Visit note: robot vacuum and mop, 100,000 a year

The customer makes household appliances and sells a self-emptying dock. They need the robot for it: one machine that sweeps, vacuums and mops in a pass, for families who clean every day and don't want to prepare the room.

What they asked for:
- Turns round between chair legs 400 mm apart and runs under furniture with 110 mm of room. At most 4.5 kg dry.
- Maps the home in the dark, and goes round shoes and cables instead of pushing them.
- Crosses door sills 20 mm high, and cruises at 0.25 m/s or more. Never goes down a stair.
- Notices a 5 N touch on its front.
- Suction of 4,000 Pa at the fan. Sweeps to within 15 mm of a wall.
- Carries at least 150 ml of dust and 250 ml of water. Both are emptied or filled without turning the robot over.
- Vacuums hard floors and short rugs, and mops the hard floors. Rugs must stay dry.
- Runs 2.5 hours on a charge, and draws no more than 55 W at full power.
- The brushes come out by hand, so that hair can be cleared. The battery can be changed with a screwdriver.
- Any light beam is class 1 to IEC 60825-1.

The dock is fixed. It gives 24 V, 1.5 A through two sprung contacts, 80 mm either side of the centre line and 67 mm above the floor. Its suction mouth has a soft lip that follows a curved back. It seals round an opening 46 mm wide and 18 mm high, centred 36 mm above the floor.

Use is indoors, with dust, hair, pets and spilt water.

The maker has its own moulding, pressing, die casting, machining, wire forming, painting, electronics and assembly lines, with a toolroom. Outside suppliers cover castings, extrusions, rubber, textiles, motors, cells, sensors and fasteners.

**Design reasoning**

## What a 20 mm sill and a 110 mm sofa ask for

Full of water and dust the robot weighs about 4.2 kg, or 41 N. If a rug drags with a fifth of that, the wheels must push 8 N. On 70 mm tyres that is 0.14 N m each, so I take 0.15 N m at 0.30 m/s (82 rpm).

The body is round, with the wheel axis through its centre, so it turns within its own circle. The bumper's ledge and the thumb ledge at the back both lie on a radius of 177 mm, which makes 354 mm. The lid is at 79 mm and the turret at 97.5 mm.

## Who gets which part of the circle

The battery and main board lie in front, the wheels and main roller in the middle, and dust and water at the rear, facing the dock.

| Choice | Taken | Alternative | Why it loses |
|---|---|---|---|
| Mapping | Spinning range finder in a central turret, 18.5 mm above the lid | Camera under a flat lid, 79 mm in all | It needs room light |
| Wheels | Sprung arms, 55 mm × sin 29° = 27 mm of drop | Fixed wheels | With the belly 10 mm up and resting on a 20 mm sill, they hang 10 mm off the floor |
| Dust and water | One box that slides out at the rear | Dust bin ahead of a separate tank | The dock's 46 × 18 mm passage would cross up to 98 mm of tank and take up to 80 ml |
| Roller motor | Beside the roller | In line with it | 38 mm more on a 181 mm frame in a 196 mm bay: the roller loses 23 mm |

## Keeping the tyres on the floor

Each wheel's gear case is itself the swing arm and pivots about its motor. A spring pulls with 18 N on a 31.5 mm lever, which gives 18 × 31.5 / 55 = 10 N at the tyre. The dry robot weighs 37 N. If caster, roller and mop take 30% of that, each wheel carries 13 N, so the arms rest on their upper stops.

Three spur stages give 44/12 × 62/14 × 43/12 = 58:1. Acetal always meshes with nylon, since unlike plastics wear less. The axle runs in a ball bearing, and its tail in the arm's cover. The acetal axle is weakest where its flats begin, 6.4 mm from the tyre's middle, with a section modulus of 38 mm³. With 15 N on the tyre and 15 N sideways at the floor it sees (15 × 6.4 + 15 × 35) / 38 = 16 MPa. Acetal bears that at rest, but the axle turns under the load and the flats begin at a sharp step, so its fatigue life isn't shown. It has to be worked out with the notch and run on a rig before release; the step may need a radius.

The motor cable enters along the pivot's axis, so the swing twists it instead of pulling it.

## Power where it is used

| Drive | Needed | Motor rating |
|---|---|---|
| Each wheel | 0.15 N m at 82 rpm, 1.3 W | 3 W |
| Main roller | 0.05 N m at 1,200 rpm, 6.3 W | 10 W |
| Side brush | 0.03 N m at 180 rpm, 0.6 W | 1.5 W |
| Range finder | 0.004 N m at 330 rpm, 0.14 W | 0.4 W |
| Fan | 0.013 N m at 20,000 rpm, 27 W | 36 W |

The difference covers losses in gears, belt and motors. The pack holds 14.4 V × 5.2 Ah = 75 Wh.

The controller reads the pack's current and voltage, since 3.8 A is 55 W at 14.4 V but 64 W from a full pack at 16.8 V, and slows the fan to stay within 55 W at full power and 30 W in everyday cleaning. Wheels, roller and side brush take up to 17.5 W, and the 5 V supply up to 8.3 W with its losses. That leaves the fan at least 55 - 25.8 = 29 W at full power, and 4 W every day. Pressure goes with power to the two-thirds, so 29 of 36 W still give about 3,500 Pa, but 4 W less than 1,000 Pa.

## Dirt in, air out

The roller is 42 mm across and 140 mm long. Its frame hangs on two pivots 60 mm ahead and floats 5 mm up and 2.5 mm down. On level ground the tips bite 1 mm into the floor. A rubber bellows joins the moving hood to the box.

Air passes the filter before the fan, then a foam muffler, and leaves by the left flank. Silicone flaps shut the dust inlet and the dock's port. The fan's suction pulls the port's flap onto its seat, and the dock pulls it open.

## Water beside electronics

The dust room is 110 × 66 mm and 27.6 mm deep under the filter, close to 200 ml. The tanks on either side have 7,500 mm² of floor and are 46 mm high. That is 345 ml gross, and about 320 ml after draft, pillars and recesses.

The pump sits in a dry bay of the box, so no water joint opens when the box comes out. What parts is four electrical contacts and two air seals. The latch's hook drops 2.6 mm over its 8° swing and needs 1.9 mm to leave the shell's rim.

## Seeing, touching and docking

Two line lasers and a camera look ahead for low obstacles. The bumper moves 4 mm onto two switches. The front cliff sensors lead the caster's contact by 24 mm, which at 0.3 m/s leaves 80 ms to stop. Just after reversing, the caster still points forward and the lead is only 10 mm, so the robot must set off slowly. Without a rear pair nothing would see a stair in reverse, so two more look down between wheels and mop. They lie 63.5 mm behind the wheels' contact, which leaves 210 ms.

The charging strips reach from 53 to 105 mm off the centre line, so the dock's contacts may miss by 20 mm with some margin.

## What each piece is made of

At 100,000 a year, one cavity with a 45 s cycle runs 1,250 hours, so moulding suits nearly every rigid piece. It asks for 0.5 to 1° of draft on deep walls, walls mostly 2 to 3 mm thick, and openings that face the tool's pull or a slide.

| Family | Material | Process |
|---|---|---|
| Chassis, bottom cover, top shell, bumper, lid, wheel housings, roller's gear case | PC-ABS, for knocks | Injection moulding |
| Roller hood and guard, ducts, latch, mop holder | ABS | Injection moulding |
| Box, its lids, windows | PC, to see the levels and pass light | Injection moulding |
| Wheel arms and covers | PA6 with 30% glass, for stiff gear centres | Injection moulding |
| Gears | Acetal, PA6 | Injection moulding |
| Roller motor's pinion | Brass | Turned and hobbed |
| Tyres, side brush hub | TPE | Moulded over hub or tufts |
| Flaps, filler plugs, keypad, bellows | Silicone, EPDM | Rubber moulding |
| Charging strips | Nickelled brass | Stamping |
| Caster stem | Stainless steel | Cold heading |
| Gaskets, muffler, cloth | Foam, microfibre | Die cutting |

Motors, blower, pump, battery, sensors, bearings, pins and screws are bought.

## Building it and opening it again

1. Sensors, switches and the side brush motor go into the chassis, then the wheel modules and the roller frame.
2. Laser bracket, blower, duct, range finder and main board follow from above. The board's sockets face outward along its edges.
3. The box slides in, and the top is held by eight screws from below.
4. Caster and battery go in from below, and the bottom cover shuts them in.
5. Bumper, side brush and mop come last.

To clear hair, the user pinches two clips and lifts the roller out. A small guarded blade, kept in the box's top, cuts what has wound on. The side brush pulls off its post. Once it is off, five screws open the way to the battery.

## Check against the brief

| Target | Verdict |
|---|---|
| 400 mm gap, 110 mm height | Met: 354 mm and 97.5 mm. Only the soft brush tips swing wider |
| 4.5 kg dry | Met by estimate: 3.8 kg, of which 1.0 kg is battery, drives and sensors |
| Map in the dark, avoid objects | To be tested. The turret's posts hide narrow sectors |
| 0.25 m/s | Met: 0.30 m/s |
| 20 mm sill | Missed on a square edge. The bumper's nose clears it at 21.3 mm, and the skids and the bottom cover's ramp lift the front 7 to 10 mm, but the edge then meets the caster about level with its axle. Bevelled sills to be tested. The bottom cover needs a runner on each side of the caster, low enough that the edge meets the roller well below its axle; their height is to be tried on a square edge and on rugs |
| Stairs | To be tested forwards and in reverse. The mop is already over the edge when the rear sensors see it, so stopping in reverse must be tested with full tanks |
| 5 N touch | To be tested. The springs hold the bumper out with about 2 N; a hit square on the flank moves it little |
| 4,000 Pa | Met by the blower's rating while all else draws 19 W or less. Missed with every other drive at its rating: about 3,500 Pa. The blower must give 4,000 Pa on 29 W. Suction at the floor to be tested |
| 15 mm from a wall | To be tested. Tips reach 12 mm past the flank, so the robot must follow within 27 mm |
| 150 ml dust, 250 ml water | Met: about 200 and 320 ml, in a box that pulls out level |
| Dry rugs | Missed with the mop on: it does not lift. The robot needs a rug sensor, and the mop's holder a motor lift and a lower rim, since it has only 2 mm to rise under the chassis. The height of lift is to be tested on short rugs, and the drive may cost some of the 70 ml of water to spare |
| 2.5 h | Missed at full suction. It holds up to 30 W on average, and the drives need 37 W before losses; at 55 W the pack lasts 1.4 h. Everyday cleaning runs the fan slower, so that the pack gives no more than 30 W. With the other drives at their ratings that leaves less than 1,000 Pa, and 2.5 h then empties even a new pack. The pack must grow, at 55 W to 138 Wh plus a reserve for ageing; the buyer has yet to say which suction the 2.5 h is for. Pick-up on hard floors and short rugs is to be tested |
| 55 W | Met by the controller's limit. With every drive at its rating they would take 53.9 W, and the electronics need more than the 1.1 W left, so the fan is held back to 29 W |
| Brushes, battery | Met: both brushes come out by hand, and the battery is behind five cross-head screws |
| Class 1 light | Met by the laser modules' ratings; the infrared cliff sensors are to be tested |
| Dock | Positions met. Charging takes 16.8 V × 1.6 A = 27 W before losses, of the dock's 36 W. Emptying to be tested: the flap's seat narrows the port to 42 × 12 mm |
| Dust, hair, pets, spilt water | Not shown. A roof keeps drips off the main board, but water that the roller picks up can pass the filter to the fan. How to stop the fan in time must be worked out, then tried on puddles |

One more weak spot: the turret has no touch switch. Under furniture between 79 and 97 mm high it can wedge without any switch noticing. The turret's guard needs a sprung mount that works one.

The model below does not yet have the runners beside the caster, the rug sensor, the mop's lift, the turret's switch, the larger pack, the thriftier blower or a way to stop the fan before water reaches it, and I won't release it without them.

design.py (build123d, millimetres) builds the pieces and their assembly, and ends with product, the parts list, where each made piece names the folder of its shop programs. Its other words: bodies: what moves as one, the first standing still; joins: how the copies of a body hold; joints: a tree, each at 0 in the pose drawn; stops: copies that meet at the end of a range; couples: gears, screws, belts and cables; followers: pushed along until they touch; rolls: how it runs on the floor; springs: their two ends; cables: drawn only; order: each copy with the way it comes from, and how far; show: about six seconds of the product at work; along: threaded on before the wire is fixed; bends: pressed aside as the other moves; limbs: a latch, tab or flap that bends as part of its piece; yearly: how many are made in a year; spec: the ratings, loads, sizes and flows of such a product; drives: what moves each axis. Part 1 of 4:

FILE: design.py
"""Robot vacuum and mop with a central lidar and a rear dust and water box. Forward is -y, the robot's left is +x."""

import math

from build123d import *


# ---------------------------------------------------------------- sizes
# Mouldings. A bearing is an angle about z, from straight ahead toward the robot's left.
DRAFT, DEEP_DRAFT = 1, 0.6
HULL_WALL, WALL, THIN_WALL, HULL_RIB, RIB = 3, 2.4, 2, 1.8, 1.4
BOSS, PILOT, CLEAR = 6.2, 2.3, 3.2  # for ST2.9 screws
SMALL_BOSS, SMALL_PILOT, SMALL_CLEAR = 4.8, 1.7, 2.5  # for ST2.2 screws
PRESS, BEARING_PRESS, PIN_PRESS, RUBBER_GRIP = 0.08, 0.06, 0.02, 0.4
PLAY, GLUE_GAP, LEAD_IN, SEAT_LAND = 0.2, 0.06, 0.3, 2.8

# Skin
RADIUS, SHOULDER, TOP, HEIGHT = 172.5, 74.5, 79, 97.5
RIM_TOP, RIM_R = 78.5, 165
LID_R, RING_R = 159, 78
SEAM = 16.5  # y of the bumper's ends
BUMPER_TRAVEL = 4
LEDGE_R, LEDGE_SPAN, LEDGE_FOOT, STRIP_FOOT, RAMP_TOP = 177, 78, 24.5, 15.5, 20.5
BAND_R, BAND_WALL, BAND_FOOT, BAND_TOP, BAND_END = 171.7, 1.3, 40, 58.5, -45
WINDOW_TOP_X, WINDOW_FOOT_X, WINDOW_FOOT, TRIM_FOOT = 102, 113, 41.8, 43
LASER_BEARING, LASER_Z = 27, 50
OVAL_Y, OVAL_Z, OVAL_W, OVAL_H = -24, 43, 13, 31
VENT_Y0, VENT_Y1, VENT_Z, VENT_PITCH, VENT_H, VENTS = 40, 107, 35.5, 5, 2.6, 7
TURRET = (0, 8)
CAP_R, CAP_FOOT, COLLAR_R, COLLAR_TOP = 52.5, 92, 54.5, 80
POST_R, POST_BEARINGS, POST_W, POST_DEPTH = 49, (34, 146, -146, -34), 3.5, 7
KEY_Y, KEY_D, DASH_X, DASH_L, DASH_W = -58.5, 10, 13, 9, 2.4

# Chassis, deck and bottom cover
BELLY, FLOOR, DECK = 10, 18, 72
FLOOR_TOP, DECK_TOP, DECK_FIELD = FLOOR + HULL_WALL, DECK + WALL, (81, 152)
CHASSIS_R, DECK_R, COVER_R, COVER_X = 165.5, 163, 153, 103
NOSE_R, NOSE_SPAN, SKIDS_X, SKID_FOOT, CHASSIS_X = 169.4, 56, (-12, 0, 12), 13, 167.5
BAY_X, BAY_FRONT, BAY_REAR, ROOF, ROOF_TOP = 98, -0.5, 70, 52, 54.2
MOTOR_BAY_X, MOTOR_BAY_FRONT, ARM_SLOT_FRONT, ARM_SLOT_ROOF = -30, -25.5, -36, 28
THROAT_NOTCH, THROAT_NOTCH_TOP = 42, 46
TOWER_TOP = 62
TOWERS = [(side * x, y) for x, y in ((60, -122), (81, -80), (157.5, 20), (136, 85)) for side in (1, -1)]
COVER_SCREWS = [(33, -120), (-33, -120), (79, -62), (-79, -62), (-10, -14)]
LID_PEG_R, LID_PEGS = 141, 8
FLANK_RIBS = [((60, -110), (60, -122)), ((60, -122), (22, -122)), ((60, -122), (92, -135)), ((70, -80), (81, -80)), ((100, 56), (158, 56))]
MIDDLE_RIBS = [((-44, -66), (-44, -27)), ((-22, -66), (-22, -46)), ((-1, -66), (-1, -2)), ((-72, -46), (-1, -46))]
DECK_RIBS = [((60, -122), (71, -144)), ((60, -122), (81, -122)), ((81, -80), (137, -83)), ((81, -80), (81, -138))]
STRIP_SCREW_R, STRIP_SEAT, STRIP_BEARINGS, STRIP_INNER_R = 172.8, 23.3, (-72, -46, -17, 17, 46, 72), 157.5
STRIP_NOSE, STRIP_STEP = FLOOR_TOP + 0.3, NOSE_SPAN + 4
TURRET_BOSS, TURRET_SEAT = 7, DECK + 1.9
GUIDE_X, GUIDE_Y, GUIDE_D = 151.5, -55, 4
BUMPER_SPRING_X, BUMPER_SPRING_Y, BUMPER_SPRING_Z, BUMPER_SPRING_D, BUMPER_SPRING_L = 26, -170, 29, 7, 24
BUMP_X, BUMP_Y, BUMP_CASE, BUMP_REACH = 66, -146, (9, 13, 12), 15.2
CLIFFS, CLIFF_SIZE = [(44, -149), (-44, -149), (124, -84), (-124, -84), (140, 63.5), (-140, 63.5)], (18, 8, 12)
WALL_LASER_X, WALL_LASER_SIZE, WALL_LASER_FOOT = -154.5, (9, 12, 38), (15, 9, 11)
BRACKET_Z, BRACKET_SCREWS, LASER_R, LASER_SIZE, CAMERA_SIZE = 41, [(46, -138), (-46, -138)], 152, (14, 12, 14), (24, 10, 14)
BATTERY_Y, BATTERY_Z, BATTERY_SIZE = -88, 13, (135, 37.5, 37.5)
LEAD_BAY, LEAD_BAY_ROOF, PACK_PLUG, PACK_PLUG_SIZE, PACK_SOCKET_SIZE = (-66, -46, -48), 38, (-56, -55), (11, 6, 12), (17, 9, 10)
SPEAKER, SPEAKER_D = (101, -103), 28
ANTENNA, ANTENNA_SIZE, MAPPER_AT = (60, 15), (8, 30, 0.3), (28, -117.5)
BOARD_Z, BOARD_T, BOARD_HOLES = 59, 1.6, [(66, -76), (-66, -76), (31, -133), (-31, -133)]
BOARD_OUTLINE = [(-72, -70), (-72, -113), (-52, -113), (-48, -140), (48, -140), (52, -113), (72, -113), (72, -70)]
SHIELD_Z, SHIELD_T, SHIELD_LEGS, SHIELD_PEG = 70, 1.6, [(44, -112), (-44, -112), (20, -75)], 2.5
# The main board's sockets lie at its edges and face outward: their places along each edge.
REAR_SOCKETS = {"battery": -50.5, "box": -34, "roller": -24, "lidar": -14, "keys": 4, "fan": 36}
LEFT_SOCKETS, RIGHT_SOCKETS = {"left wheel": -92, "speaker": -106.5}, {"right wheel": -92, "side brush": -106.5}
FRONT_SOCKETS = {"wall laser": -41, "right sensors": -18.5, "lasers": 0, "left sensors": 18.5}
KEY_SOCKET_X, SWITCH_HEIGHT = 17, 1.5
KEY_BOARD_Z, KEY_BOARD_SIZE, KEY_SCREW_X, KEYPAD_SIZE = 67, (58, 14), 25, (42, 13)

# Wheel modules. On an arm, x runs from the pivot to the axle and z outward along the axle.
WHEEL_R, WHEEL_W, RIM_SEAT_R, TREADS, TREAD_DEPTH = 35, 20, 31, 18, 2.4
ARM_X, ARM_L, ARM_DROP = 127, 55, 29
ARM_FRONT_R, ARM_REAR_R, ARM_FLOOR, ARM_RIM, ARM_LID = 15, 21.2, 2.5, 13.2, 15.7
WHEEL_MID = -11
ARM_EARS = [(x, side * y) for x, y in ((14, 18.3), (69.5, 17.5)) for side in (1, -1)]
WHEEL_STAGES = [(0.5, 12, 44), (0.5, 14, 62), (0.8, 12, 43)]  # module, pinion, wheel: 58.2 to 1
SHIFT, BACKLASH, PRESSURE_ANGLE = 0.3, 0.12, 20
GEAR_FOOT, GEAR_TOP, GEAR_W, GEAR_PIN, PINION_W, PINION_PRESS = 3.1, 12.6, 4, 2.5, 4.6, 0.02  # shafts are knurled under plastic
AXLE_GEAR_TOP = GEAR_TOP - GEAR_W - 0.4
JOURNAL_D, TRUNNION_D, AXLE_D, AXLE_FLATS = 27.4, 8, 8, 6
WHEEL_MOTOR_D, WHEEL_MOTOR_L, WHEEL_MOTOR_HOLES, WHEEL_MOTOR_SHAFT = 24.4, 30.8, 17, 2
MOTOR_THREAD = 4
LEVER_R, LEVER_T, WHEEL_SPRING_D, WHEEL_SPRING_Z, ANCHOR_Y = 32.5, 3.6, 7, 66.5, 24
HOUSING_X0, HOUSING_X1, HOUSING_Y0, HOUSING_Y1, HOUSING_ROOF, HUMP_X = 101.7, 147.6, -74.6, 40.1, 57, 129.3
HOUSING_SCREWS = [(101.5, -75.5), (149.3, -2), (124, 41.8)]
DROP_X, DROP_Y, DROP_CASE, DROP_REACH = 130, -44.5, (6.5, 11, 8), 3.3

# Caster
CASTER_Y, CASTER_TRAIL, CASTER_R, CASTER_W = -132, 7, 12, 14
WELL_R, WELL_ROOF, FORK_RIM, FORK_CHEEK, FORK_FLANGE_R, FORK_LEDGE_R, FORK_PLAY = 21.7, 30, 13.6, 10, 22, 20.4, 0.6
STEM_D, STEM_FOOT, STEM_SEAT, STEM_TOP, STEM_TIP, STEM_COLLAR, STEM_COLLAR_H = 4, 25.8, 33, 53, 2, 6.5, 1.4
FORK_HUB_D, HUB_ROOM_TOP = 9, STEM_SEAT + STEM_COLLAR_H + FORK_PLAY
FORK_JAWS, FORK_SLIT = 2.45, 1.25

# Main roller. On the gear case, x runs forward from the roller and z outward along it.
ROLLER_Y, ROLLER_Z, ROLLER_R, ROLLER_HALF, ROLLER_TURN = 30, 20, 21, 70, 45  # its tips bite 1 mm into the floor
FRAME_ARM, FRAME_ARM_T, FRAME_FLOAT, FRAME_DROP = 60, 3.4, 4.8, 2.4  # the roller floats 5 mm up and 2.5 mm down
CORE_D, CORE_BORE, CORE_GATE, BLADE_FOOT, BLADE_T, CHEVRON = 20, 15.6, (0, 2.2), 10, 2.4, 3.5
HOOD_R, HOOD_X0, HOOD_X1, HOOD_FLANGE, HOOD_STOP = 22, -75, 78, 27, 26.9
HOOD_SCREWS = [(14.5, 19.5), (-14.5, 19.5), (-25, 4)]
THROAT_X, THROAT_Z0, THROAT_Z1, THROAT_ROOT, THROAT_END = 33, 5.5, 19, 24.4, 27.6
BOOT_FOLDS, BOOT_FOLD, BOOT_WALL = 3, 3.7, 1.5
ROLLER_STAGES, TRAIN_RISE = [(0.8, 12, 42), (0.8, 16, 32)], 15  # 7 to 1
ROLLER_GEARS_Z, ROLLER_GEAR_TOP = (6.8, 11.7, 15.7), 11.3
CASE_RIM, CASE_EARS = 16.4, [(-16.5, -6.5), (24, 25), (44.5, -4.5)]
ROLLER_MOTOR_D, ROLLER_MOTOR_L, ROLLER_MOTOR_HOLES, ROLLER_MOTOR_SHAFT = 27.7, 38, 16, 2.5
IDLER_PIN_FOOT, PLUG_KEY = 1.4, (17.4, 2.4)
DRIVE_SQUARE, END_CAP, END_CAP_L, PIVOT_PIN, PIVOT_BOSS = 5.5, 15, 7, 3, 6
PIVOTS_X = (HOOD_X0 - PIVOT_BOSS / 2, HOOD_X1 + PIVOT_BOSS / 2)
GUARD_FOOT, GUARD_PARTING, GUARD_CLIPS, SCRAPER_Y, SCRAPER_HALF = -16.5, -8, [(-20, -1), (50, -1), (-55, 1), (55, 1)], 21.5, 67
SCRAPER_T, SCRAPER_ROOT, GUARD_MOUTH = 2, 3.4, (-16.4, 18.5)

# Side brush
BRUSH, BRUSH_R, BRUSH_Z, BRUSH_ARM, BRUSH_SQUARE, BRUSH_TURN = (-101, -103), 84, 7.4, 30, 5, 47
BRUSH_HUB_R, BRUSH_HALF, BRUSH_DROOP, BRUSH_MOTOR_HOLES = 12, 2.8, 8, 22
TUFT_D, TUFT_TIP_D, TUFT_ROOT, TUFT_BEND = 2.8, 4.2, 16, 53

# Lidar
LIDAR_Z, LIDAR_R, LIDAR_EAR_R, LIDAR_EARS = 58, 38, 42, (-60, -135, 135)
LIDAR_MOTOR_R, LIDAR_MOTOR_BEARING, LIDAR_MOTOR_HOLES = 50, -12, 16
BELT_Z, BELT_D, ROTOR_PITCH_R, PULLEY_PITCH_R, PULLEY_W = 64.7, 1.2, 30, 5, 4.6
ROTOR_R, ROTOR_FOOT, ROTOR_DECK, ROTOR_TOP, ROTOR_POSTS = 36, 62, 69, 93, [(29, 0), (-29, 0), (0, 29)]
BEAM_Z, RANGER_SIZE, RANGER_Y, ENCODER_R, ENCODER_TEETH, GATE_LEAD = 86, (38, 30, 19), -9, 22.8, 15, (23.5, -6)
TOOTH_W, INDEX_TOOTH_W = 4.6, 2.2  # the one narrow tooth is the scan's zero

# Fan and ducts
FAN, FAN_R, FAN_FOOT, FAN_EAR, FAN_INLET = (42, -34.5), 30.5, 25, 3, 24
FAN_SCREWS, FAN_OUTLET = [(68, -60), (12, -54), (12, -15)], (77, 96, -26, -7)
DUCT_WALL, DUCT_TOP, DUCT_END, MOUTH_X0, MOUTH_X1, MOUTH_Z0, MOUTH_Z1 = 1.6, 68.3, 72.2, -10, 52, 60, 68
SUCTION = [(28.5, -49, 3), (58, -49, 6), (72, -33, 6), (72, 58, 6), (54, 70.6), (-12, 70.6), (-12, 54, 3), (30, 54, 6), (41.6, 42, 6), (41.6, -10.5, 6), (28.5, -24.5, 6)]
EXHAUST = [(73.6, -29, 3), (98.5, -29, 3), (98.5, 45, 4), (140, 45, 3), (140, 69, 3), (88, 69, 6), (73.6, 58, 6)]
DUCT_OUTLET, DUCT_SCREWS = (114, 138, 47, 67), [(-18, 62), (72, 67.5), (81, -34.5)]

# Dust and water box
BOX_X, BOX_FRONT, BOX_FOOT, BOX_RIM, BOX_TOP, BOX_TRAVEL = 128, 74.3, FLOOR_TOP, 69.5, 71.5, 60
BOX_FLOOR, BOX_SKIRT, SKIRT_STEP = BOX_FOOT + WALL, 25, 0.6
TONGUE, BEAD_W, BEAD_H = 1.2, 1, 0.4  # weld joints
DUST_X, DUST_REAR, FILTER_Z, FILTER_H = 55, 143, 51, 9  # 200 ml under the filter
LATCH_ROOM_X, PUMP_ROOM = 60, (-80, 114)  # two tanks beside them hold 320 ml of water
INLET_X, INLET_Z0, INLET_Z1, STUD_Z, FLAP_T, FLAP_OPEN = 33, 26, 40, 43, 0.9, 60
PORT_X, PORT_Z0, PORT_Z1, SEAT_X, SEAT_Z0, SEAT_Y, BEZEL_TOP = 23, 26, 46, 21, 28, 146, 59.5
GRIP_X, GRIP_Y, GRIP_Z0, GRIP_Z1, GRIP_WALL = 27, 165, 50.2, 57.5, 1.5
LATCH_X, LATCH_SWING, LATCH_FOOT, THUMB_X, THUMB_R = 50, 8, 66, 18, LEDGE_R
HOOK_X, HOOK_R, HOOK_TOP, LATCH_PIVOT_Y, LATCH_CHEEKS, LATCH_STOP_Y = 14, 164.6, 73.9, 150.5, (16, 19.4), 160.5
LATCH_PIN_X, LATCH_PIN_Y, LATCH_SEAT, LATCH_PLATE = 10, 159, PORT_Z1 + WALL, 67.5
HINGE_Y, HINGE_Z, HINGE_X, HINGE_PIN, TAB_X, TAIL, LID_OPEN = 149, 67.6, 44, 3.6, 22, 9, 93
CONTACT_FROM, CONTACT_TO, CONTACT_Z, CONTACT_W, CONTACT_T, CONTACT_BEND, CONTACT_TAB = 18, 37.5, 67, 4.5, 0.46, 0.5, 6
PUMP_X, SUCTION_Y, DELIVERY_Y, TANK_DRAINS, NOZZLES_X = -68.5, 88, 106, (-92, 66), (-70, 0, 70)
NOZZLE_Y, NOZZLE_FOOT, ORIFICE, CHANNEL_W = 115.5, 15.5, 0.7, 3.4
PLUG_SQUEEZE, PLUG_TAB, PLUG_TURN, DISH_D, DISH_DEPTH = 0.15, 24, 20, 15, 6
WATER_PLATE_X, WATER_PLATE_T, MOP_CLIP_Y, FILLERS, FILLER_D = 100, 3.2, 120, [(104, 96), (-104, 96)], 16
PUMP_PORT, PUMP_H, O_RING, O_RING_GROOVE = 4, 31, 1, (5.6, 1.3)  # for O-rings 4 x 1
TOOL, TOOL_L, TOOL_W, TOOL_T, TOOL_EYE, TOOL_JAW, TOOL_DISH = (68.5, 108), 52, 13, 2.4, 4, 18, (77, 94)
PLUG_X, PLUG_Z, PLUG_SIZE = -68.5, 60, (16, 12, 8)
MOP_FRONT, MOP_R, MOP_RIM, MOP_NOTCH, CLOTH_T, CLOTH_PILE = 96, 173, 16, 66, 3, 0.5
MOP_POSTS = [(side * x, y) for x, y in ((112, 102), (45, 150)) for side in (1, -1)]
MOP_PEGS, MOP_PEG_D, MOP_EAR, MOP_BARB, MOP_RELEASE, MOP_RAMP = [(88, 119.5), (-88, 119.5)], 10, 1.5, 0.65, 30, 32

# Springs and foam
BUMPER_WIRE, WHEEL_WIRE, LATCH_WIRE, LATCH_SPRING_D = 0.5, 0.9, 0.5, 5.6
GASKET_T, LID_GASKET_T, MUFFLER_T, PAD_T = 3.2, 2, 10, 2

SIDES = (1, -1)
WHEEL_PINS = [sum(m * (a + b) / 2 for m, a, b in WHEEL_STAGES[:k]) for k in (1, 2)]
IDLER_AT, ROLLER_MOTOR_AT = [(r * math.cos(math.radians(TRAIN_RISE)), r * math.sin(math.radians(TRAIN_RISE)))
                             for r in (sum(m * (a + b) / 2 for m, a, b in ROLLER_STAGES[k:]) for k in (1, 0))]
FRAME_PIVOT_Y = ROLLER_Y - FRAME_ARM
MOP_NOSE = MOP_FRONT - (MOP_RIM - 1 - CLOTH_T) / math.tan(math.radians(MOP_RAMP))
CONTACT_HALF, CONTACT_CORNER_R = (CONTACT_TO - CONTACT_FROM) / 2, RADIUS - CONTACT_BEND
CONTACT_ARC = CONTACT_HALF - math.degrees(CONTACT_BEND / CONTACT_CORNER_R)
WHEEL_SPRING_X = ARM_X + ARM_RIM - 1.5
WHEEL_SPRING_START, WHEEL_SPRING_END = -ARM_L - LEVER_R * math.sin(math.radians(ARM_DROP / 2)) - 2.9, ANCHOR_Y + 4  # its eyes lie round the lever and the anchor


# ---------------------------------------------------------------- sketches
def polar(r, bearing, about=(0, 0)):
    return about[0] + r * math.sin(math.radians(bearing)), about[1] - r * math.cos(math.radians(bearing))


def lean(height, taper=DEEP_DRAFT):
    """What a drafted wall gives way over this height."""
    return height * math.tan(math.radians(taper))


def rect(x0, x1, y0, y1, r=0):
    with BuildSketch() as sketch:
        with Locations(((x0 + x1) / 2, (y0 + y1) / 2)):
            RectangleRounded(abs(x1 - x0), abs(y1 - y0), r) if r else Rectangle(abs(x1 - x0), abs(y1 - y0))
    return sketch.sketch


def oblong(w, h, *places, r=0):
    return Sketch() + [rect(x - w / 2, x + w / 2, y - h / 2, y + h / 2, r) for x, y in places or [(0, 0)]]


def disc(d, *places):
    with BuildSketch() as sketch:
        with Locations(*(places or [(0, 0)])):
            Circle(d / 2)
    return sketch.sketch


def ring(outer, inner, *places):
    return disc(outer, *places) - disc(inner, *places)


def outline(*corners):
    """A polygon; a corner (x, y, r) is rounded."""
    area = sum(a[0] * b[1] - a[1] * b[0] for a, b in zip(corners, corners[1:] + corners[:1]))
    with BuildSketch() as sketch:
        Polygon(*[c[:2] for c in corners[::1 if area > 0 else -1]], align=None)
        for x, y, r in (c for c in corners if len(c) > 2):
            fillet(sketch.vertices().sort_by_distance((x, y, 0))[0], r)
    return sketch.sketch


def tangent_hull(*circles):
    """The outline of a band round these circles (x, y, r), given anticlockwise; one that it touches twice stands twice."""
    normals = [math.atan2(b[1] - a[1], b[0] - a[0]) - math.acos((a[2] - b[2]) / math.dist(a[:2], b[:2])) for a, b in zip(circles, circles[1:] + circles[:1])]
    on = lambda c, t: (c[0] + c[2] * math.cos(t), c[1] + c[2] * math.sin(t))
    with BuildSketch() as sketch:
        with BuildLine():
            for k, c in enumerate(circles):
                enter, leave = normals[k - 1], normals[k]
                ThreePointArc(on(c, enter), on(c, enter + (leave - enter) % math.tau / 2), on(c, leave))
                Line(on(c, leave), on(circles[(k + 1) % len(circles)], leave))
        make_face()
    return sketch.sketch


def slot(a, b, width):
    return tangent_hull((*a, width / 2), (*b, width / 2))


def ribs(lines):
    return Sketch() + [slot(a, b, HULL_RIB) for a, b in lines]


def wedge(start, end, reach=400):
    """A sector between two bearings."""
    return outline((0, 0), *[polar(reach, start + (end - start) * k / 4) for k in range(5)])


def grown(sketch, amount):
    return Sketch() + [Face(face.outer_wire().offset_2d(amount, kind=Kind.INTERSECTION)) for face in sketch.faces()]


def both_sides(sketch):
    return sketch + sketch.mirror(Plane.YZ)


def teeth(module, count, shift, gap_first=False):
    """An involute spur gear with a tooth, or a gap, on +x."""
    alpha, pitch_r = math.radians(PRESSURE_ANGLE), module * count / 2
    base, tip, root = pitch_r * math.cos(alpha), pitch_r + module * (1 + shift), pitch_r - module * (1.25 - shift)
    involute = lambda t: math.tan(t) - t
    half = lambda r: (math.pi / 2 + 2 * shift * math.tan(alpha) - BACKLASH) / count + involute(alpha) - involute(math.acos(min(base / r, 1)))
    at = lambda r, t: (r * math.cos(t), r * math.sin(t))
    flank, edges = (root, (root + tip) / 2, tip), []
    for k in range(count):
        mid = math.tau * (k + 0.5 * gap_first) / count
        edges += [Edge.make_three_point_arc(*[at(r, mid + way * half(r)) for r in flank]) for way in (-1, 1)]
        edges += [Edge.make_line(at(tip, mid - half(tip)), at(tip, mid + half(tip))), Edge.make_line(at(root, mid + half(root)), at(root, mid + math.tau / count - half(root)))]
    return Sketch() + Face(Wire(edges))


# ---------------------------------------------------------------- features
ALONG_X = Plane.YZ  # sketched in y and z
ALONG_Y = Plane(origin=(0, 0, 0), x_dir=(1, 0, 0), z_dir=(0, -1, 0))  # sketched in x and z


def prism(sketch, start, end, taper=0, on=Plane.XY):
    """The sketch drawn from start to end along z, x or y, narrowing by its draft on the way."""
    start, end = (-start, -end) if on is ALONG_Y else (start, end)
    base, solids = on.offset(start), []
    way = base.z_dir * math.copysign(1, end - start)
    for face in sketch.faces():
        with BuildPart() as feature:
            extrude(base * face, abs(end - start), dir=way)
            if taper:
                draft([f for f in feature.faces() if abs(f.normal_at().dot(way)) < 0.01], Plane(base.origin, z_dir=way), taper)
        solids += feature.solids()
    return Part(solids)


def lathed(profile, start=0, end=360, at=(0, 0)):
    """A profile of (r, z) corners swept about z between two bearings."""
    with BuildPart() as feature:
        revolve(Rot(0, 0, start - 90) * Plane.XZ.location * outline(*profile), Axis.Z, end - start)
    return Pos(*at) * feature.part


def pad(sketch, start, end, taper=DRAFT, on=Plane.XY):
    add(prism(sketch, start, end, taper, on))


def pocket(sketch, start, end, taper=DRAFT, on=Plane.XY):
    add(prism(sketch, start, end, taper, on), mode=Mode.SUBTRACT)


def block(sketch, start, end, on=Plane.XY):
    pad(sketch, start, end, 0, on)


def pierce(sketch, start, end, on=Plane.XY):
    pocket(sketch, start, end, 0, on)


def keep(solid):
    add(solid, mode=Mode.INTERSECT)


def remove(solid):
    add(solid, mode=Mode.SUBTRACT)


def tight(d, root, tip, *places, taper=2):
    """A spigot, or a bore if the taper is negative: straight at its root, with a lead-in that is also its draft."""
    land = root + math.copysign(SEAT_LAND, tip - root)
    return prism(disc(d, *places), root, land) + prism(disc(d, *places), land, tip, taper)


def bosses(places, root, tip, depth, outer=BOSS, pilot=PILOT):
    """Screw bosses with cored pilots."""
    pad(disc(outer + 2 * lean(abs(tip - root)), *places), root, tip, DEEP_DRAFT)
    pocket(disc(pilot + 0.05, *places), tip, tip + math.copysign(depth, root - tip), 0.5)


def nest_windows(size, places, floor, turn=0):
    """Through the floor, under the barbs of a nest."""
    x, slack = size[0] / 2 + 0.1, lean(size[2] + HULL_WALL, 0.5)
    window = both_sides(rect(x - 1.3 - slack, x + slack, -2.6 - slack, 2.6 + slack))
    return prism(Sketch() + [Pos(*at) * Rot(0, 0, turn) * window for at in places], floor - HULL_WALL, floor + size[2] + 0.1, 0.5)


def nest(size, places, floor, turn=0, height=3):
    """Low walls that locate a bought unit, and two hooks that snap over it."""
    x, y, top, slack = size[0] / 2 + 0.1, size[1] / 2 + 0.1, floor + size[2] + 0.1, lean(size[2] + 2, 0.5)
    walls = prism(oblong(2 * (x + RIB), 2 * (y + RIB), r=1), floor, floor + height, DRAFT) - prism(oblong(2 * x, 2 * y), floor, floor + height)
    arm = prism(rect(x - slack - 0.1, x + 1.3 + slack, -2 - slack, 2 + slack), floor, top + 2, 0.5)
    hook = arm + prism(outline((x + 0.5, top), (x - 0.6, top), (x - 0.6, top + 0.3), (x + 0.5, top + 2)), -1.8, 1.8, on=ALONG_Y)
    add([Pos(*at) * Rot(0, 0, turn) * (walls + [hook, Rot(0, 0, 180) * hook]) for at in places])
    remove(nest_windows(size, places, floor, turn))


def mirrored(part, about=Plane.YZ):
    with BuildPart() as other_hand:
        mirror(part, about)
    return other_hand.part


# ---------------------------------------------------------------- skin
def skin_r(z, inside=0):
    return RADIUS + lean(SHOULDER - z) - inside


def rim_profile(*inner_edge):
    """The side wall and sloping rim that bumper and top shell share."""
    return [(skin_r(FLOOR, HULL_WALL), FLOOR), (skin_r(FLOOR), FLOOR), (RADIUS, SHOULDER, 1.5), (RIM_R, RIM_TOP, 3), *inner_edge, (RIM_R, 75.6), (skin_r(73.1, HULL_WALL), 73.1, 1)]


def laser_slots():
    """Three louvres in front of each line laser, and the camera's aperture."""
    x = polar(RADIUS, LASER_BEARING)[0]
    louvres = rect(x - 10, x + 9, LASER_Z - 3, LASER_Z + 3, 1.5) + rect(x - 9, x + 6, LASER_Z + 4.4, LASER_Z + 6, 0.6) + rect(x - 13, x + 10, LASER_Z - 6.6, LASER_Z - 4.8, 0.6)
    return both_sides(louvres) + oblong(22, 12, (0, LASER_Z), r=3)


def oval(margin=0):
    return slot((OVAL_Y, OVAL_Z - (OVAL_H - OVAL_W) / 2), (OVAL_Y, OVAL_Z + (OVAL_H - OVAL_W) / 2), OVAL_W + 2 * margin)


def outside_band_seat():
    return prism(ring(2 * RADIUS + 40, 2 * BAND_R), FLOOR, SHOULDER)


def bumper_half():
    return prism(rect(-200, 200, -200, SEAM), FLOOR, TOP, DEEP_DRAFT)


def ledge_room():
    inside = LEDGE_R - WALL
    hollow = lathed([(160, LEDGE_FOOT), (inside, LEDGE_FOOT), (inside - 0.2, 34.8), (170, 38.2), (160, 38.2)], 0.8 - LEDGE_SPAN, LEDGE_SPAN - 0.8)
    return hollow + prism(wedge(-LEDGE_SPAN, LEDGE_SPAN), FLOOR, LEDGE_FOOT)


def band_seat():
    return prism(rect(-200, 200, -200, BAND_END + PLAY), BAND_FOOT, BAND_TOP)


def strip_screws():
    return [polar(STRIP_SCREW_R, b) for b in STRIP_BEARINGS]


def make_bumper():
    with BuildPart() as bumper:
        lip = [(163.6, RIM_TOP), (163.2, 76.3), (157.6, 76.3), (157.5, DECK_TOP + 0.1), (163, DECK_TOP + 0.1)]
        add(lathed(rim_profile(*lip), -100, 100))
        keep(bumper_half())
        add(lathed([(171, LEDGE_FOOT), (LEDGE_R, LEDGE_FOOT), (LEDGE_R - 0.2, 36.4, 2), (172.5, 39.6), (171, 39.6)], -LEDGE_SPAN, LEDGE_SPAN))
        # its hollow keeps spring seats and bosses for the retaining strip
        seat = rect(BUMPER_SPRING_X - 5.2, BUMPER_SPRING_X + 5.2, -176, BUMPER_SPRING_Y + 2) & ring(2 * LEDGE_R - 4, 2 * 170.8)
        posts = both_sides(seat - rect(BUMPER_SPRING_X - 3.8, BUMPER_SPRING_X + 3.8, BUMPER_SPRING_Y + 0.06, -160)) + disc(4.4, *strip_screws())
        remove(ledge_room() - prism(posts, 38.5, LEDGE_FOOT, 0.5))
        remove(outside_band_seat() & band_seat())
        pierce(laser_slots(), -180, -130, ALONG_Y)
        remove(outside_band_seat() & prism(oval(0.1), -180, -160, on=ALONG_X))
        pierce(oval(-2), -180, -160, ALONG_X)
        pocket(disc(SMALL_PILOT + 0.05, *strip_screws()), LEDGE_FOOT, LEDGE_FOOT + 9, 0.5)
    return bumper.part


def make_bumper_strip():
    """Closes the bumper from below. Across the nose it passes over a 20 mm threshold; the slots in its low ends ride on two pegs of the chassis and end the travel."""
    top, plate, screws, inner = LEDGE_FOOT, FLOOR - PLAY, strip_screws(), NOSE_R + 2 * PLAY
    outside = [(STRIP_INNER_R + 0.1, STRIP_FOOT), (168.3, STRIP_FOOT), (LEDGE_R - 0.1, RAMP_TOP), (LEDGE_R, top)]
    inside = [(LEDGE_R - THIN_WALL, top), (174.9, 21.6), (inner + 0.1, 18.7), (inner, plate), (STRIP_INNER_R, plate)]
    nose = [(inner, STRIP_NOSE), (LEDGE_R - 0.08, STRIP_NOSE), (LEDGE_R, top), (LEDGE_R - THIN_WALL, top), (LEDGE_R - THIN_WALL - 0.04, STRIP_SEAT), (inner, STRIP_SEAT)]
    ends = [(STRIP_STEP, LEDGE_SPAN - 1), (1 - LEDGE_SPAN, -STRIP_STEP)]
    with BuildPart() as strip:
        add([lathed(nose, -STRIP_STEP, STRIP_STEP), *[lathed(outside + inside, *span) for span in ends]])
        pad(disc(6.4, *screws[1:-1]), STRIP_NOSE, top, 0.5)
        add(prism(disc(6.4, screws[0], screws[-1]), STRIP_FOOT, top, 0.5) & lathed([*outside, (STRIP_INNER_R, top)], -90, 90))
        pocket(disc(4.6, *screws), STRIP_FOOT, STRIP_SEAT, 0.5)
        pierce(disc(SMALL_CLEAR, *screws), STRIP_SEAT, top)
        pierce(both_sides(slot((GUIDE_X, GUIDE_Y - PLAY), (GUIDE_X, GUIDE_Y - BUMPER_TRAVEL + 2 * PLAY), GUIDE_D + 3 * PLAY)), STRIP_FOOT, plate)
    return strip.part


def band_shell(foot):
    outer, top = BAND_R + BAND_WALL, BAND_TOP - 0.1
    return lathed([(BAND_R, foot), (outer, foot + 0.05), (outer, top - 0.05), (BAND_R, top)], -90, 90) & prism(rect(-200, 200, -200, BAND_END), FLOOR, TOP)


def make_window_band():
    x = polar(RADIUS, LASER_BEARING)[0]
    opening = outline((x - 16.5, WINDOW_FOOT + 1.5), (x + 13, WINDOW_FOOT + 1.5), (x + 13, LASER_Z - 1), (x + 7, BAND_TOP - 1.7), (x - 11.5, BAND_TOP - 1.7))
    with BuildPart() as band:
        add(band_shell(WINDOW_FOOT))
        keep(prism(outline((-WINDOW_FOOT_X, BAND_FOOT), (WINDOW_FOOT_X, BAND_FOOT), (WINDOW_TOP_X, BAND_TOP), (-WINDOW_TOP_X, BAND_TOP)), -180, 0, on=ALONG_Y))
        pierce(both_sides(opening), -180, -130, ALONG_Y)
    return band.part


def make_left_trim():
    with BuildPart() as trim:
        add(band_shell(TRIM_FOOT))
        keep(prism(outline((WINDOW_FOOT_X + PLAY, BAND_FOOT), (180, BAND_FOOT), (180, BAND_TOP), (WINDOW_TOP_X + PLAY, BAND_TOP)), -180, 0, on=ALONG_Y))
    return trim.part


def make_right_trim():
    return mirrored(make_left_trim())


def make_side_window():
    with BuildPart() as window:
        block(ring(2 * (BAND_R + BAND_WALL), 2 * BAND_R), FLOOR, SHOULDER)
        keep(prism(oval(), -180, -160, on=ALONG_X))
    return window.part


def vent_slots():
    return Sketch() + [slot((VENT_Y0 + VENT_H / 2, z), (VENT_Y1 - VENT_H / 2, z), VENT_H) for z in (VENT_Z + k * VENT_PITCH for k in range(VENTS))]


def lid_pegs():
    return [polar(LID_PEG_R, (k + 0.5) * 360 / LID_PEGS) for k in range(LID_PEGS)]


def ring_pegs():
    return [polar(RING_R - 8, b) for b in (-60, 60)]


def turret_posts():
    return [polar(POST_R + 1, b, TURRET) for b in POST_BEARINGS]


def shell_half():
    return prism(rect(-200, 200, SEAM + BUMPER_TRAVEL + 0.3, 200), FLOOR, TOP, DEEP_DRAFT)


def box_opening():
    return prism(rect(-BOX_X - 1.4, BOX_X + 1.4, 0, 200), FLOOR, DECK, DEEP_DRAFT)


def hook_pocket():
    """In the rim, whose outer wall is the catch for the box's latch.."""
    return prism(ring(2 * skin_r(DECK, HULL_WALL), 2 * HOOK_R) & rect(-HOOK_X - 1, HOOK_X + 1, 0, 200), DECK, HOOK_TOP + 0.3)


def make_top_shell():
    with BuildPart() as shell:
        add(lathed(rim_profile((162, RIM_TOP), (161.6, DECK_TOP), (160, DECK_TOP), (160, DECK), (163.9, DECK), (164, 75.6)), 90, 270))
        keep(shell_half())
        remove(box_opening())
        pierce(vent_slots(), -180, 180, ALONG_X)
        # deck under the lid
        pad(disc(2 * DECK_R), DECK, DECK_TOP)
        pad(ring(2 * DECK_FIELD[1], 2 * DECK_FIELD[0]), DECK_TOP, DECK + HULL_WALL)
        pad(ring(2 * (DECK_R - 1.2), 2 * (DECK_R - 1.2 - WALL)) & wedge(-101, 101), DECK, TOWER_TOP)
        pad(both_sides(ribs(DECK_RIBS)), DECK, DECK - 5, 0.5)
        bosses(TOWERS, DECK, TOWER_TOP, 10)
        bosses([(side * KEY_SCREW_X, KEY_Y) for side in SIDES], DECK, KEY_BOARD_Z + BOARD_T, 5.8, SMALL_BOSS, SMALL_PILOT)
        openings = disc(2 * ROTOR_R + 6, TURRET) + both_sides(rect(HOUSING_X0 - 1, HUMP_X + 1, -14, 14, 2)) + oblong(KEYPAD_SIZE[0] + PLAY, KEYPAD_SIZE[1] + PLAY, (0, KEY_Y), r=1)
        pierce(openings, DECK, DECK + HULL_WALL)
        remove(hook_pocket())
        pierce(disc(3.2, *lid_pegs(), *ring_pegs()) + disc(SMALL_CLEAR, *turret_posts()), DECK, DECK + HULL_WALL)
        pierce(disc(TURRET_BOSS + PLAY, *turret_posts()), TURRET_SEAT, DECK_TOP)
    return shell.part


def make_lid():
    under, edge = TOP - HULL_WALL, [(DECK_FIELD[1] + 1, TOP - WALL), (LID_R, TOP - WALL), (LID_R, TOP - 0.6), (LID_R - 0.8, TOP)]
    with BuildPart() as lid:
        add(lathed([(RING_R, DECK_TOP), (RING_R + 1.8, DECK_TOP), (RING_R + 1.9, under), (DECK_FIELD[1] - 1, under), *edge, (RING_R + 1.2, TOP), (RING_R + 0.1, TOP - 1.1)]))
        # taped lands and locating pegs
        pad(Sketch() + [ring(2 * r + HULL_RIB, 2 * r - HULL_RIB) for r in range(85, 150, 16)], under, DECK + HULL_WALL)
        pad(disc(3, *lid_pegs()), under, DECK + PLAY)
    return lid.part


def key_outline(margin=0):
    return disc(KEY_D + 2 * margin, (0, KEY_Y)) + both_sides(slot((DASH_X - (DASH_L - DASH_W) / 2, KEY_Y), (DASH_X + (DASH_L - DASH_W) / 2, KEY_Y), DASH_W + 2 * margin))


def make_dished_ring():
    with BuildPart() as dish:
        add(lathed([(40, DECK_TOP), (RING_R - 0.6, DECK_TOP), (RING_R - 0.7, 77.6), (40, 75.8)]))
        pierce(disc(2 * (COLLAR_R + PLAY), TURRET) + key_outline(PLAY), DECK_TOP, TOP)
        pad(disc(3, *ring_pegs()), DECK_TOP, DECK + PLAY)
    return dish.part


def make_keypad():
    """A translucent mat: start key in the middle, a lit dash key on each side."""
    foot, under = KEY_BOARD_Z + BOARD_T, DECK_TOP - 1.2
    with BuildPart() as keypad:
        pad(oblong(*KEYPAD_SIZE, (0, KEY_Y), r=1), DECK_TOP, foot)
        pocket(oblong(KEYPAD_SIZE[0] - 2.4, KEYPAD_SIZE[1] - 2.4, (0, KEY_Y), r=0.5), foot, under)
        pad(key_outline(), DECK_TOP, 76.9)
        pad(disc(2.4, *[(x, KEY_Y) for x in (-DASH_X, 0, DASH_X)]), under, foot + SWITCH_HEIGHT + PLAY)  # plungers over the switches
    return keypad.part


def post_sections(margin=0):
    return Sketch() + [Rot(0, 0, b) * oblong(POST_W + 2 * margin, POST_DEPTH + 2 * margin, (0, POST_DEPTH / 2 - POST_R - 1.5), r=0.8) for b in POST_BEARINGS]


def make_turret_guard():
    screws = [polar(POST_R + 1, b) for b in POST_BEARINGS]
    with BuildPart() as guard:
        add(lathed([(42.4, DECK_TOP), (44.2, DECK_TOP), (44.3, COLLAR_TOP - THIN_WALL), (52.4, COLLAR_TOP - THIN_WALL), (52.5, DECK_TOP), (COLLAR_R, DECK_TOP), (COLLAR_R - 0.1, COLLAR_TOP, 1.5), (42.5, COLLAR_TOP, 0.8)]))
        pad(post_sections(), COLLAR_TOP, HEIGHT - THIN_WALL, DEEP_DRAFT)
        pad(disc(TURRET_BOSS, *screws), COLLAR_TOP - THIN_WALL, TURRET_SEAT)
        pierce(disc(SMALL_PILOT, *screws), TURRET_SEAT, COLLAR_TOP - 0.9)
    return guard.part


def make_turret_cap():
    under = HEIGHT - THIN_WALL
    with BuildPart() as cap:
        groove = [(49.4, HEIGHT - 0.2), (49, HEIGHT - 0.6), (48.4, HEIGHT)]
        add(lathed([(0, under), (49.4, under), (50.6, 94.2), (50.7, CAP_FOOT), (CAP_R, CAP_FOOT), (CAP_R - 0.1, HEIGHT - 1.2, 2.5), *groove, (0, HEIGHT)]))
        pad(post_sections(1.1) & disc(2 * 51), under, under - 2)  # sockets for the posts
        pierce(post_sections(0.05), CAP_FOOT, under)
    return cap.part


# ---------------------------------------------------------------- chassis
def roller_bay(margin=0):
    x, front = BAY_X + margin, MOTOR_BAY_FRONT - margin
    return outline((-x, front, 2 + margin), (MOTOR_BAY_X + margin, front, 2 + margin), (MOTOR_BAY_X + margin, BAY_FRONT - margin), (x, BAY_FRONT - margin, 2 + margin), (x, BAY_REAR + margin), (-x, BAY_REAR + margin))


def arm_slots(margin=0):
    return Sketch() + [rect(x - PIVOT_BOSS / 2 - 0.25 - margin, x + PIVOT_BOSS / 2 + 0.25 + margin, ARM_SLOT_FRONT - margin, BAY_FRONT + 1) for x in PIVOTS_X]


def battery_pocket(margin=0):
    return oblong(BATTERY_SIZE[0] + 1.6 + 2 * margin, BATTERY_SIZE[1] + 1.6 + 2 * margin, (0, BATTERY_Y), r=1 + margin)


def pin_pockets(margin=0):
    return oblong(16.4 + 2 * margin, PIVOT_PIN + PLAY + 2 * margin, *[(x, FRAME_PIVOT_Y) for x in PIVOTS_X])


def lead_bay(margin=0):
    """Opens off the battery's pocket: the pack is plugged into its roof from below."""
    x0, x1, rear = LEAD_BAY
    return rect(x0 - margin, x1 + margin, BATTERY_Y + 18, rear + margin)


def wall_notches():
    """Ways for the roller's throat, and for the leads of its motor."""
    leads = rect(MOTOR_BAY_X - 2, MOTOR_BAY_X + 4, -16, -4)
    return prism(leads, FLOOR, 40, DRAFT) + prism(rect(-THROAT_NOTCH, THROAT_NOTCH, BAY_REAR - 2, BAY_REAR + 5), FLOOR, THROAT_NOTCH_TOP, DEEP_DRAFT)


def lidar_ears(about=(0, 0)):
    return [polar(LIDAR_EAR_R, b, about) for b in LIDAR_EARS]


CHASSIS_NESTS = [(CLIFF_SIZE, CLIFFS, FLOOR_TOP), (BUMP_CASE, [(side * BUMP_X, BUMP_Y + BUMP_CASE[1] / 2) for side in SIDES], FLOOR_TOP), (WALL_LASER_FOOT, [(WALL_LASER_X, OVAL_Y)], FLOOR_TOP, 90),
                 ((*PLUG_SIZE[:2], PLUG_Z + PLUG_SIZE[2] / 2 - ROOF_TOP), [(PLUG_X, BAY_REAR - PLUG_SIZE[1] / 2)], ROOF_TOP), (PACK_SOCKET_SIZE, [PACK_PLUG], LEAD_BAY_ROOF + THIN_WALL)]

def make_chassis():
    flank = SEAM + BUMPER_TRAVEL + 1
    bay_side = BOX_X + 0.4
    with BuildPart() as chassis:
        plan = disc(2 * CHASSIS_R) + (disc(2 * skin_r(FLOOR, HULL_WALL + 0.4)) & rect(-CHASSIS_X, CHASSIS_X, flank, 200))
        pad(plan - rect(-bay_side + 7, bay_side - 7, BAY_REAR + HULL_WALL + 0.1, 200), FLOOR, FLOOR_TOP)
        add(lathed([(CHASSIS_R - 1, FLOOR), (CHASSIS_R + 0.1, FLOOR), (NOSE_R, RAMP_TOP), (NOSE_R, FLOOR_TOP), (CHASSIS_R - 1, FLOOR_TOP)], -NOSE_SPAN, NOSE_SPAN))
        skid = lathed([(155, FLOOR), (155.4, SKID_FOOT), (157.4, SKID_FOOT), (CHASSIS_R - 0.1, FLOOR)], -10, 10)
        add(skid & prism(oblong(WALL, 30, *[(x, -160) for x in SKIDS_X]), FLOOR, SKID_FOOT, DRAFT))
        # side walls behind the bumper, a kerb under the lasers, and the walls of the box bay
        rim = ring(2 * CHASSIS_R - 0.2, 2 * (CHASSIS_R - HULL_WALL))
        pad(rim & both_sides(wedge(34, 101)), FLOOR_TOP, 68, 0.5)
        pad(rim & wedge(-35, 35), FLOOR_TOP, FLOOR_TOP + 3, 0.5)
        pocket(rect(-170, -160, OVAL_Y - 7, OVAL_Y + 7), 68, 26)
        outer, rear = bay_side + HULL_WALL, BAY_REAR + HULL_WALL
        bay_wall = outline((BAY_X + 1, BAY_REAR), (outer, BAY_REAR), (outer, 106.5), (bay_side, 106.5), (bay_side, rear), (BAY_X + 1, rear))
        pad(both_sides(bay_wall), FLOOR_TOP, ROOF_TOP, 0.5)
        pad(both_sides(rect(bay_side + 0.35, outer - 0.35, BAY_REAR + 4, 106)), ROOF_TOP, DECK, 0.5)
        pad(both_sides(ribs(FLANK_RIBS)) + ribs(MIDDLE_RIBS), FLOOR_TOP, 40, 0.5)
        # roller bay, battery pocket and caster well, all open below
        pad(roller_bay(HULL_WALL), FLOOR_TOP, ROOF_TOP, DEEP_DRAFT)
        pad(arm_slots(WALL), FLOOR_TOP, ARM_SLOT_ROOF + THIN_WALL)
        pad(pin_pockets(THIN_WALL), FLOOR_TOP, 23.6)
        pad(battery_pocket(HULL_WALL), FLOOR_TOP, ROOF_TOP, DEEP_DRAFT)
        pad(disc(2 * (WELL_R + WALL), (0, CASTER_Y)), FLOOR_TOP, WELL_ROOF + WALL)
        pad(disc(FORK_HUB_D + 2 + 2 * WALL, (0, CASTER_Y)), WELL_ROOF + WALL, HUB_ROOM_TOP + WALL)
        pad(disc(9.4, (0, CASTER_Y)), HUB_ROOM_TOP + WALL, STEM_TOP + WALL)
        pad(lead_bay(THIN_WALL), FLOOR_TOP, LEAD_BAY_ROOF + THIN_WALL, DEEP_DRAFT)
        pocket(roller_bay(), FLOOR, ROOF, DEEP_DRAFT)
        pocket(arm_slots(), FLOOR, ARM_SLOT_ROOF, 0.5)
        pierce(pin_pockets(), FLOOR, ROLLER_Z + (PIVOT_PIN + PLAY) / 2)
        pocket(battery_pocket(), FLOOR, ROOF, DEEP_DRAFT)
        pocket(disc(2 * WELL_R, (0, CASTER_Y)), FLOOR, WELL_ROOF)
        pocket(disc(FORK_HUB_D + 2, (0, CASTER_Y)), WELL_ROOF, HUB_ROOM_TOP)
        pocket(disc(STEM_D + 0.45, (0, CASTER_Y)), HUB_ROOM_TOP, STEM_TOP, 0.5)  # the stem's tip bears on the end of this bore
        pocket(lead_bay(), FLOOR, LEAD_BAY_ROOF, DEEP_DRAFT)
        pierce(oblong(PACK_PLUG_SIZE[0] + 2 * PLAY, PACK_PLUG_SIZE[1] + 2 * PLAY, PACK_PLUG), LEAD_BAY_ROOF, LEAD_BAY_ROOF + THIN_WALL)
        pierce(rect(-72, -42, -21, -3, 2), ROOF, ROOF_TOP)  # cools the roller's motor
        remove(wall_notches())
        # wheel openings, with the saddles that close the arms' bearings
        pierce(both_sides(rect(HOUSING_X0 + 2.2, HOUSING_X1 - 2.2, HOUSING_Y0 + 3, HOUSING_Y1 - 2.2, 3) - outline((136, -73), (147, -73), (147, -66))), FLOOR, FLOOR_TOP)
        for x0, d in ((HOUSING_X0, JOURNAL_D), (HOUSING_X1 - 2.2, TRUNNION_D)):
            saddle = prism(both_sides(rect(x0, x0 + 2.2, -ARM_L - d / 2, -ARM_L + d / 2)), FLOOR_TOP, WHEEL_R - d / 5, DEEP_DRAFT)
            add(saddle - prism(disc(d + 0.3, (-ARM_L, WHEEL_R)), -200, 200, on=ALONG_X))
        # hollow towers for the top shell's screws, and posts
        pad(disc(12, *TOWERS), FLOOR_TOP, TOWER_TOP)
        pocket(disc(8, *TOWERS), FLOOR, TOWER_TOP - WALL)
        pierce(disc(CLEAR, *TOWERS), TOWER_TOP - WALL, TOWER_TOP)
        for places, top, pilot in ((BOARD_HOLES[2:], BOARD_Z, SMALL_PILOT), (BRACKET_SCREWS, BRACKET_Z, PILOT)):
            bosses(places, FLOOR_TOP, top, 8.5, pilot=pilot)
            pocket(disc(3.6, *places), FLOOR, top - 10, DEEP_DRAFT)
        bosses(BOARD_HOLES[:2], ROOF_TOP, BOARD_Z, 6, pilot=SMALL_PILOT)
        pad(disc(4, (0, BATTERY_Y)), ROOF_TOP, BOARD_Z)
        pad(disc(BOSS, *lidar_ears(TURRET)), ROOF, ROOF - 1.5)
        bosses(lidar_ears(TURRET), ROOF_TOP, LIDAR_Z, LIDAR_Z - ROOF + 1.5)
        bosses(DUCT_SCREWS[:2], ROOF_TOP, DUCT_TOP, 6, SMALL_BOSS, SMALL_PILOT)
        bosses(DUCT_SCREWS[2:], ARM_SLOT_ROOF + THIN_WALL, DUCT_TOP, 6, 4.2, SMALL_PILOT)
        bosses(FAN_SCREWS, FLOOR_TOP, FAN_FOOT, FAN_FOOT - FLOOR)
        pad(disc(BOSS, *COVER_SCREWS), FLOOR_TOP, 28)
        pocket(disc(PILOT + 0.05, *COVER_SCREWS), FLOOR, 26.5, 0.5)
        pad(both_sides(disc(GUIDE_D, (GUIDE_X, GUIDE_Y))), FLOOR, STRIP_FOOT)
        # cradles for the bumper springs
        seat, half = BUMPER_SPRING_Y + BUMPER_SPRING_L, BUMPER_SPRING_D / 2 + 0.3
        cradle = rect(BUMPER_SPRING_X - half - RIB, BUMPER_SPRING_X + half + RIB, -160, seat + 2.2) - rect(BUMPER_SPRING_X - half, BUMPER_SPRING_X + half, -170, seat)
        pad(both_sides(cradle), FLOOR_TOP, BUMPER_SPRING_Z + 4.5, 0.5)
        pad(both_sides(rect(BUMPER_SPRING_X - 0.7, BUMPER_SPRING_X + 0.7, -161, seat + 1)), FLOOR_TOP, BUMPER_SPRING_Z - BUMPER_SPRING_D / 2 - 0.1)
        # nests for sensors, switches, speaker, the box's plug and the battery's socket
        for place in CHASSIS_NESTS:
            nest(*place)
        pad(ring(SPEAKER_D + 2 * RIB, SPEAKER_D + 0.1, SPEAKER), FLOOR_TOP, FLOOR_TOP + 3)
        holes = oblong(CLIFF_SIZE[0] - 5, CLIFF_SIZE[1] - 3, *CLIFFS, r=1) + disc(3, SPEAKER, *[polar(6.5, 60 * k, SPEAKER) for k in range(6)]) + disc(9, BRUSH)
        holes += disc(2.9, *[(BRUSH[0] + side * BRUSH_MOTOR_HOLES / 2, BRUSH[1]) for side in SIDES]) + both_sides(disc(CLEAR, *HOUSING_SCREWS))
        pierce(holes, FLOOR, FLOOR_TOP)
    return chassis.part


def cover_dish(inside=0):
    """The bottom cover's outer body, or what lies this far inside it."""
    plan = outline((-COVER_X, -170), (COVER_X, -170), (COVER_X, -1, 5), (MOTOR_BAY_X - 3, -1, 4), (MOTOR_BAY_X - 3, MOTOR_BAY_FRONT - 0.5), (-COVER_X, MOTOR_BAY_FRONT - 0.5, 5))
    ramp = lathed([(0, BELLY + inside), (COVER_R - 8 - inside * 0.4, BELLY + inside), (COVER_R - inside * 1.4, FLOOR), (0, FLOOR)])
    return ramp & prism(grown(plan, -inside) if inside else plan, FLOOR, BELLY, DRAFT)


def cover_notches():
    caster = disc(2 * FORK_LEDGE_R, (0, CASTER_Y)) + (disc(2 * FORK_FLANGE_R + 1, (0, CASTER_Y)) & rect(-30, 30, -160, 9.5 - COVER_R))
    return caster + both_sides(rect(CLIFFS[0][0] - 9, CLIFFS[0][0] + 9, -160, CLIFFS[0][1] + 4, 2) + slot(SPEAKER, (SPEAKER[0] + 20, SPEAKER[1] - 20), 31))


def rim_reliefs():
    """Notches in the cover's rim for the roller frame's arms, of which the left one is its lower stop, for two screw heads, and for the caster's flange."""
    stop = ROLLER_Z - 4 - lean(-1 - FRAME_PIVOT_Y, FRAME_DROP)
    arms = prism(oblong(10, 8, (PIVOTS_X[1], -2)), stop, FLOOR) + prism(oblong(7, 8, (PIVOTS_X[0], FRAME_PIVOT_Y + 3)), ROLLER_Z - 4.5, FLOOR)
    return arms + [prism(both_sides(oblong(8, 7, HOUSING_SCREWS[0])), FLOOR, FLOOR - 3), prism(disc(2 * FORK_FLANGE_R + 1, (0, CASTER_Y)), BELLY + HULL_WALL, FLOOR)]


def make_bottom_cover():
    """Shuts the battery in, keeps the caster in its well, and closes the bearings of the roller frame."""
    inside = BELLY + HULL_WALL
    with BuildPart() as cover:
        add(cover_dish() - cover_dish(HULL_WALL))
        pad(oblong(HULL_RIB, 63, *[(x, -34) for x in (-22, 6, 34, 62)]) + oblong(202, HULL_RIB, (0, -44), (0, -66)) + oblong(84, HULL_RIB, (20, -22)) + oblong(HULL_RIB, 38, (-50, -47)), inside, FLOOR)
        pierce(cover_notches(), BELLY, FLOOR)
        pad(disc(11, *COVER_SCREWS), inside, FLOOR)
        pocket(disc(6.6, *COVER_SCREWS), BELLY, FLOOR - WALL)
        pierce(disc(CLEAR, *COVER_SCREWS), BELLY, FLOOR)
        pad(oblong(3.6, 2.8, *[(x + side * 5.6, FRAME_PIVOT_Y) for x in PIVOTS_X for side in SIDES]), inside, ROLLER_Z - (PIVOT_PIN + PLAY) / 2)
        remove(rim_reliefs())
    return cover.part


def on_laser_bracket(bearing):
    return Rot(0, 0, bearing) * Pos(0, -LASER_R, 0)


def make_laser_bracket():
    top = BRACKET_Z + THIN_WALL
    with BuildPart() as bracket:
        pad((ring(2 * (LASER_R + 9), 2 * (LASER_R - 8)) & wedge(-LASER_BEARING - 5, LASER_BEARING + 5)) + disc(9, *BRACKET_SCREWS), top, BRACKET_Z)
        for bearing, size in ((0, CAMERA_SIZE), (LASER_BEARING, LASER_SIZE), (-LASER_BEARING, LASER_SIZE)):
            pad(on_laser_bracket(bearing) * (oblong(size[0] + 3, size[1] + 3, r=1) - oblong(size[0] + 0.1, size[1] + 0.1)), top, top + 3)
        pad(both_sides(ring(2 * (LASER_R + 3), 2 * (LASER_R + 3 - RIB)) & wedge(4.7, LASER_BEARING - 2.9)), top, top + 3)
        pad(both_sides(rect(BUMPER_SPRING_X - 1, BUMPER_SPRING_X + 1, -157, -147)), BRACKET_Z, BUMPER_SPRING_Z + BUMPER_SPRING_D / 2 + 0.3)  # keep the springs in their cradles
        pierce(disc(CLEAR, *BRACKET_SCREWS), BRACKET_Z, top)
    return bracket.part


def board_plan():
    return outline(*[(*corner, 2) for corner in BOARD_OUTLINE])


def make_main_board():
    with BuildPart() as board:
        block(board_plan() - disc(SMALL_CLEAR, *BOARD_HOLES) - disc(SHIELD_PEG, *SHIELD_LEGS), 0, BOARD_T)
    return board.part


def make_board_shield():
    """A translucent roof that keeps drips and dust off the main board."""
    with BuildPart() as shield:
        pad(board_plan(), SHIELD_Z, SHIELD_Z + SHIELD_T)
        pad(board_plan() - grown(outline(*BOARD_OUTLINE), -RIB - 0.2), SHIELD_Z, SHIELD_Z - 2)
        pad(disc(4.2, *SHIELD_LEGS), SHIELD_Z, BOARD_Z + BOARD_T)
        block(disc(SHIELD_PEG + PRESS, *SHIELD_LEGS), BOARD_Z - 0.8, BOARD_Z + BOARD_T)
    return shield.part


def make_key_board():
    with BuildPart() as board:
        block(oblong(*KEY_BOARD_SIZE, r=2) - disc(SMALL_CLEAR, *[(side * KEY_SCREW_X, 0) for side in SIDES]), 0, BOARD_T)
    return board.part


def make_battery_pad():
    with BuildPart() as foam:
        block(oblong(110, 18, r=3), 0, PAD_T)
    return foam.part


def coil(outer, wire, length):
    with BuildPart() as spring:
        block(ring(outer, outer - 2 * wire), 0, length)
    return spring.part


def make_bumper_spring():
    return coil(BUMPER_SPRING_D, BUMPER_WIRE, BUMPER_SPRING_L)


def make_wheel_spring():
    """A tube for the coils and an eye at each end, drawn as far as the middle of its wire."""
    length, eye, bore = WHEEL_SPRING_END - WHEEL_SPRING_START, WHEEL_SPRING_D - WHEEL_WIRE, WHEEL_SPRING_D - 2 * WHEEL_WIRE
    eyes = (0, eye / 2), (0, length - eye / 2)
    with BuildPart() as spring:
        block(ring(WHEEL_SPRING_D, bore), eye, length - eye)
        block(slot(*eyes, eye) - slot(*eyes, bore), -WHEEL_WIRE / 2, WHEEL_WIRE / 2, ALONG_Y)
    return spring.part


def make_latch_spring():
    return coil(LATCH_SPRING_D, LATCH_WIRE, LATCH_PLATE - LATCH_SEAT)
